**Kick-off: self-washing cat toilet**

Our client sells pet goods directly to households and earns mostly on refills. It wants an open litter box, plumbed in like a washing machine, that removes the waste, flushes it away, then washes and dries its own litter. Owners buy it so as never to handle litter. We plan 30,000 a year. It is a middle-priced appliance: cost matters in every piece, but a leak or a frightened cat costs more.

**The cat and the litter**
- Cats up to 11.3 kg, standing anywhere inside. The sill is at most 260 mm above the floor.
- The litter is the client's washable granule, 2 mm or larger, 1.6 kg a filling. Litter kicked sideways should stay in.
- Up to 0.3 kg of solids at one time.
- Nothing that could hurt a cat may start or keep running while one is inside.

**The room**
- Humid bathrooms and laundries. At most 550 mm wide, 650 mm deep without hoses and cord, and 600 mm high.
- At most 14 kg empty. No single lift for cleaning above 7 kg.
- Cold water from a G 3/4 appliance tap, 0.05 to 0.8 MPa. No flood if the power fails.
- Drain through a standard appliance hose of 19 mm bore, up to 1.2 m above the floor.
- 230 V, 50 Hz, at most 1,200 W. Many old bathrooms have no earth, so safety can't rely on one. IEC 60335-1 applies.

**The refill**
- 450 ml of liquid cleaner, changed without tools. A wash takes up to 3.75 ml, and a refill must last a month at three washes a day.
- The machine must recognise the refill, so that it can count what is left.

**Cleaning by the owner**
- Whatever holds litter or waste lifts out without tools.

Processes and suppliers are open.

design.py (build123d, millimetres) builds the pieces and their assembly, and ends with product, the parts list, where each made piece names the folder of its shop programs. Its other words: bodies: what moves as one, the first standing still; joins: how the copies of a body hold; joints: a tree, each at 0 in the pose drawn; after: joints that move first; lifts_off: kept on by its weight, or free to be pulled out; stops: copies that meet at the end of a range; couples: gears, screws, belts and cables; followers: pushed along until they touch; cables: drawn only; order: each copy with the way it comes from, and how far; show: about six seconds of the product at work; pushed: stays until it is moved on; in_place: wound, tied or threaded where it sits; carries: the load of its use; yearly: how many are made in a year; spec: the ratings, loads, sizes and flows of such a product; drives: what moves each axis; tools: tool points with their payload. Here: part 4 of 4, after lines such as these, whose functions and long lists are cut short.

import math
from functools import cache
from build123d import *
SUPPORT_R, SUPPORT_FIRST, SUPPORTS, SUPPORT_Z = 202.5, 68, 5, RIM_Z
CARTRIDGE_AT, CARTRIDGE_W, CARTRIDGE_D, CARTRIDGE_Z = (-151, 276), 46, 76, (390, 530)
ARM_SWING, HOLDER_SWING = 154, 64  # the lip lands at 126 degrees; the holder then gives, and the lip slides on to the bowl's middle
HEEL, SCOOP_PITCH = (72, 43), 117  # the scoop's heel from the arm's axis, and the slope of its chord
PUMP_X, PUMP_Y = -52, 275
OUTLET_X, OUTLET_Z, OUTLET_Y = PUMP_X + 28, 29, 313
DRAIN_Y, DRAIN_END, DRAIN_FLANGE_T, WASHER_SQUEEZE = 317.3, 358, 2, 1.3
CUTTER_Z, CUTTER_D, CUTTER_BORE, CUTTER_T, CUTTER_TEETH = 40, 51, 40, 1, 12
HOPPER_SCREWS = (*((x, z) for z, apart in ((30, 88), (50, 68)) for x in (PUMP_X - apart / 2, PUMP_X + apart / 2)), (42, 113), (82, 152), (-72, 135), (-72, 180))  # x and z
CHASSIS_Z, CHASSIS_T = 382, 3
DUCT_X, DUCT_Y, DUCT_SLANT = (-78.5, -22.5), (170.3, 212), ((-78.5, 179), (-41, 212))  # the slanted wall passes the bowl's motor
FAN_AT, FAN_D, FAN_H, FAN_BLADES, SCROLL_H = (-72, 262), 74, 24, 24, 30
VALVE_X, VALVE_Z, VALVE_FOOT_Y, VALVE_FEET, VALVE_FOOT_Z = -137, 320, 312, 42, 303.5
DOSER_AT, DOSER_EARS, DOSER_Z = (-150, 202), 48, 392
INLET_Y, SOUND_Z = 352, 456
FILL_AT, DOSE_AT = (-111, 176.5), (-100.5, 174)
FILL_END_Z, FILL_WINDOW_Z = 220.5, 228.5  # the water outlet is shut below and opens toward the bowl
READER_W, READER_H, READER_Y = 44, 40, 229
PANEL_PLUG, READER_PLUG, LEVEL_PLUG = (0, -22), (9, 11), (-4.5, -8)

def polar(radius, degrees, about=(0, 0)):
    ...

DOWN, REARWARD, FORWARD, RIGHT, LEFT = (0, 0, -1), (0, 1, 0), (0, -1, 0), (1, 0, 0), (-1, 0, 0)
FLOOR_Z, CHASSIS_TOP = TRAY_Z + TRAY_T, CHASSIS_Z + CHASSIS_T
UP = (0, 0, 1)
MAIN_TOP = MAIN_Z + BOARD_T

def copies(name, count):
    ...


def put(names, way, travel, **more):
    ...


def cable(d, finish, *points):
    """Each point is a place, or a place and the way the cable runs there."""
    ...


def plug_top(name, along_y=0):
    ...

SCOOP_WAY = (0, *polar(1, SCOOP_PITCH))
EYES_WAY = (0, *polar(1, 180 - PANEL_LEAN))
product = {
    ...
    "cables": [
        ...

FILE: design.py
        cable(2, "grey plastic", plug_top("reader"), ((-126, 215, MAIN_TOP + 15), LEFT), ((-137, 213, MAIN_TOP + 3), DOWN), ((CARTRIDGE_AT[0] + READER_PLUG[0], READER_Y - 5, CHASSIS_TOP + READER_H / 2 + READER_PLUG[1]), REARWARD)),
        *(cable(1.4, colour, plug_top("doser", side), ((-132, 214 + 2 * side, MAIN_TOP + 27), (-0.7, -0.7, 0)), ((DOSER_AT[0], DOSER_AT[1] + 8 * side, DOSER_Z + 40), DOWN))
          for side, colour in ((-1, "red plastic"), (1, "black plastic")))],
    "order": [
        {"put": ["Base-1"]},
        put(["Centre pin-1", *copies("Bowl support", SUPPORTS)], UP, 150), put(["Pin screw-1", *copies("Support screw", SUPPORTS)], UP, 150),
        {"group": "drain", "steps": [{"put": ["Drain connection-1"]}, put("One way valve-1", FORWARD, 30)]},
        {"put": ["@drain"], "path": [(0, -44, 0), (0, 0, 190)]},
        {"group": "arm", "steps": [{"put": ["Arm-1"]}, put("Arm gear-1", LEFT, 60), put("Cross pin-1", UP, 50), put("Cross pin-2", (0, *polar(1, SCOOP_PITCH - HOLDER_SWING / 2)), 20), put("Scoop holder-1", LEFT, 70), put("Push cap-1", LEFT, 15)]},
        {"group": "hopper", "steps": [
            {"put": ["Hopper back-1"]},
            {"group": "rotor", "steps": [{"put": ["Impeller shaft-1"]}, put("Impeller-1", DOWN, 30), put("Cutter ring-1", UP, 180), put("Shaft bush-1", DOWN, 15), put("Thrust shim-1", DOWN, 10),
                                         put("Shaft circlip-1", LEFT, 15), put("Shaft bush-2", UP, 30), put("Coupling-1", UP, 20)]},
            put("@rotor", FORWARD, 50), put("Hopper front-1", FORWARD, 50), put(copies("Hopper screw", len(HOPPER_SCREWS)), FORWARD, 50), put("Outlet washer-1", REARWARD, 10)]},
        put("@hopper", UP, 200), put("@arm", UP, 120), put(copies("Bearing cap", 2), UP, 20), put(copies("Cap screw", 4), UP, 20),
        put("Scrubber-1", UP, 150), put("Spacer-1", UP, 140), put("Bowl-1", UP, 170), put("Brim-1", UP, 80), put("Water sensor-1", UP, 110), put("Scoop-1", SCOOP_WAY, 90),
        {"group": "unit", "steps": [
            {"put": ["Unit tray-1"]}, put("Cleaner nozzle-1", DOWN, 25),
            put(["Bowl motor-1", "Bowl motor shaft-1"], UP, 100), put(["Arm motor-1", "Arm motor shaft-1"], UP, 100), put(copies("Gearmotor screw", 4), UP, 80),
            put(["Bowl pinion-1", "Arm pinion-1"], DOWN, 20), put(copies("Pinion screw", 2), DOWN, 30),
            put("Water sensor board-1", UP, 80), put(copies("Sensor screw", 2), UP, 80), put(["Seat switch-1", "Seat plunger-1"], UP, 80), put("Switch screw-1", UP, 80),
            put(copies("Motor mount", 2), UP, 70), put(copies("Motor rest", 2), UP, 70),
            put([f"Impeller motor {part}-1" for part in ("stator", "coil", "brackets", "rotor")], UP, 100), put(copies("Mount washer", 2), DOWN, 30), put(copies("Mount nut", 2), DOWN, 30), put(copies("Stud plug", 2), DOWN, 15), put("Drive dog-1", DOWN, 20),
            put("Water valve-1", UP, 30), put(copies("Valve screw", 2), UP, 70), put("Strainer-1", REARWARD, 20), {"put": ["Fill tube-1"], "in_place": "threaded"},
            {"put": copies("Tube clip", 2), "in_place": "opened"}, put("Cord grip-1", UP, 20),
            {"group": "dryer", "steps": [{"put": ["Heater duct-1"]}, put("Heater-1", UP, 100), put("Heater screw-1", REARWARD, 12)]}, put("@dryer", UP, 90),
            {"group": "chassis", "steps": [
                {"put": ["Chassis-1"]}, put(["Blower motor-1", "Blower motor rotor-1"], DOWN, 170), put(copies("Blower nut", 2), UP, 40), put("Blower wheel-1", UP, 40), put("Needle-1", UP, 40),
                put(["Dosing pump-1", "Dosing pump rotor-1"], UP, 60), put(copies("Pump screw", 2), UP, 60), {"put": ["Suction tube-1"], "in_place": "threaded"}]},
            put("@chassis", UP, 150), put(copies("Chassis screw", 4), UP, 200), {"put": ["Dosing tube-1"], "in_place": "threaded"},
            put("Scroll lid-1", UP, 30), put("Main board-1", UP, 20), put(copies("Lid screw", 4), UP, 30), put("Reader board-1", UP, 50),
            {"group": "front", "steps": [
                {"put": ["Unit front-1"]},
                {"group": "eyes", "steps": [{"put": ["Cat sensor bezel-1"]}, put("Cat sensor board-1", REARWARD, 10), put(copies("Bezel screw", 2), [-v for v in EYES_WAY], 12)]},
                put("@eyes", EYES_WAY, 25)]},
            put("@front", UP, 150), put(["Shell screw-3", "Shell screw-4"], RIGHT, 25),
            {"group": "shell", "steps": [{"put": ["Unit shell-1"]}, put("Panel overlay-1", UP, 10), put("Key mat-1", DOWN, 215), put("Panel board-1", DOWN, 205), put(copies("Panel screw", 4), DOWN, 210)]},
            put("@shell", UP, 210), put(["Shell screw-1", "Shell screw-2"], REARWARD, 25)]},
        put("@unit", UP, 200), put("Hopper cover-1", UP, 220), put("Right side wall-1", UP, 310), put("Left side wall-1", UP, 310),
        {"group": "cartridge", "steps": [{"put": ["Cartridge-1"]}, put("Cartridge seal-1", DOWN, 15), put(["Vent valve-1", "Slit valve-1"], DOWN, 12), put("Cartridge tag-1", FORWARD, 10)]},
        put("@cartridge", UP, 135), put(["Inlet nut-1", "Drain cuff-1"], REARWARD, 30), put("Drain clip-1", REARWARD, 30),
        {"group": "hook", "steps": [{"put": ["Drain hook-1"]}, put("Hook cuff-1", LEFT, 30)]},
        put("@hook", UP, 30), put(["Mains plug-1", "Tap nut-1"], UP, 40)],
    "show": [
        {"move": {"arm": 130, "bowl": 50}, "seconds": 1.4},
        {"move": {"arm": ARM_SWING, "bowl": 170}, "seconds": 1.6, "steady": True},
        {"move": {"arm": 60, "bowl": 200}, "seconds": 1.1},
        {"move": {"arm": 70}, "seconds": 0.25},
        {"move": {"arm": 58}, "seconds": 0.25},
        {"move": {"arm": 0}, "seconds": 0.9},
        {"move": {"bowl": 90, "dosing": 720, "impeller motor": 720, "blower": -720}, "seconds": 1.6, "steady": True}],
    "spec": {"size": (480, None, 530), "grams": 11500, "volts": 230, "watts": 1200, "hot": {"Heater-1": 150}, "mates": [["Water valve-1", "G3/4"]],
             "loads": [{"in": "Water valve-1", "bar": 8}, {"joint": "arm", "newton_metres": 2.6}, {"joint": "bowl", "newton_metres": 3.9}],
             "flows": [{"of": "water", "in": (VALVE_X, INLET_Y - 20, VALVE_Z), "out": (*FILL_AT, FILL_WINDOW_Z - 2), "bore": 4},
                       {"of": "water", "in": (PUMP_X + 14, PUMP_Y, CUTTER_Z + 12), "out": (OUTLET_X, DRAIN_END - 3, OUTLET_Z), "bore": 2},
                       {"of": "air", "in": (FAN_AT[0], FAN_AT[1] - 18, CHASSIS_Z), "out": (sum(DUCT_X) / 2, DUCT_Y[0] + 6, FLOOR_Z + 4), "bore": 4}]},
}
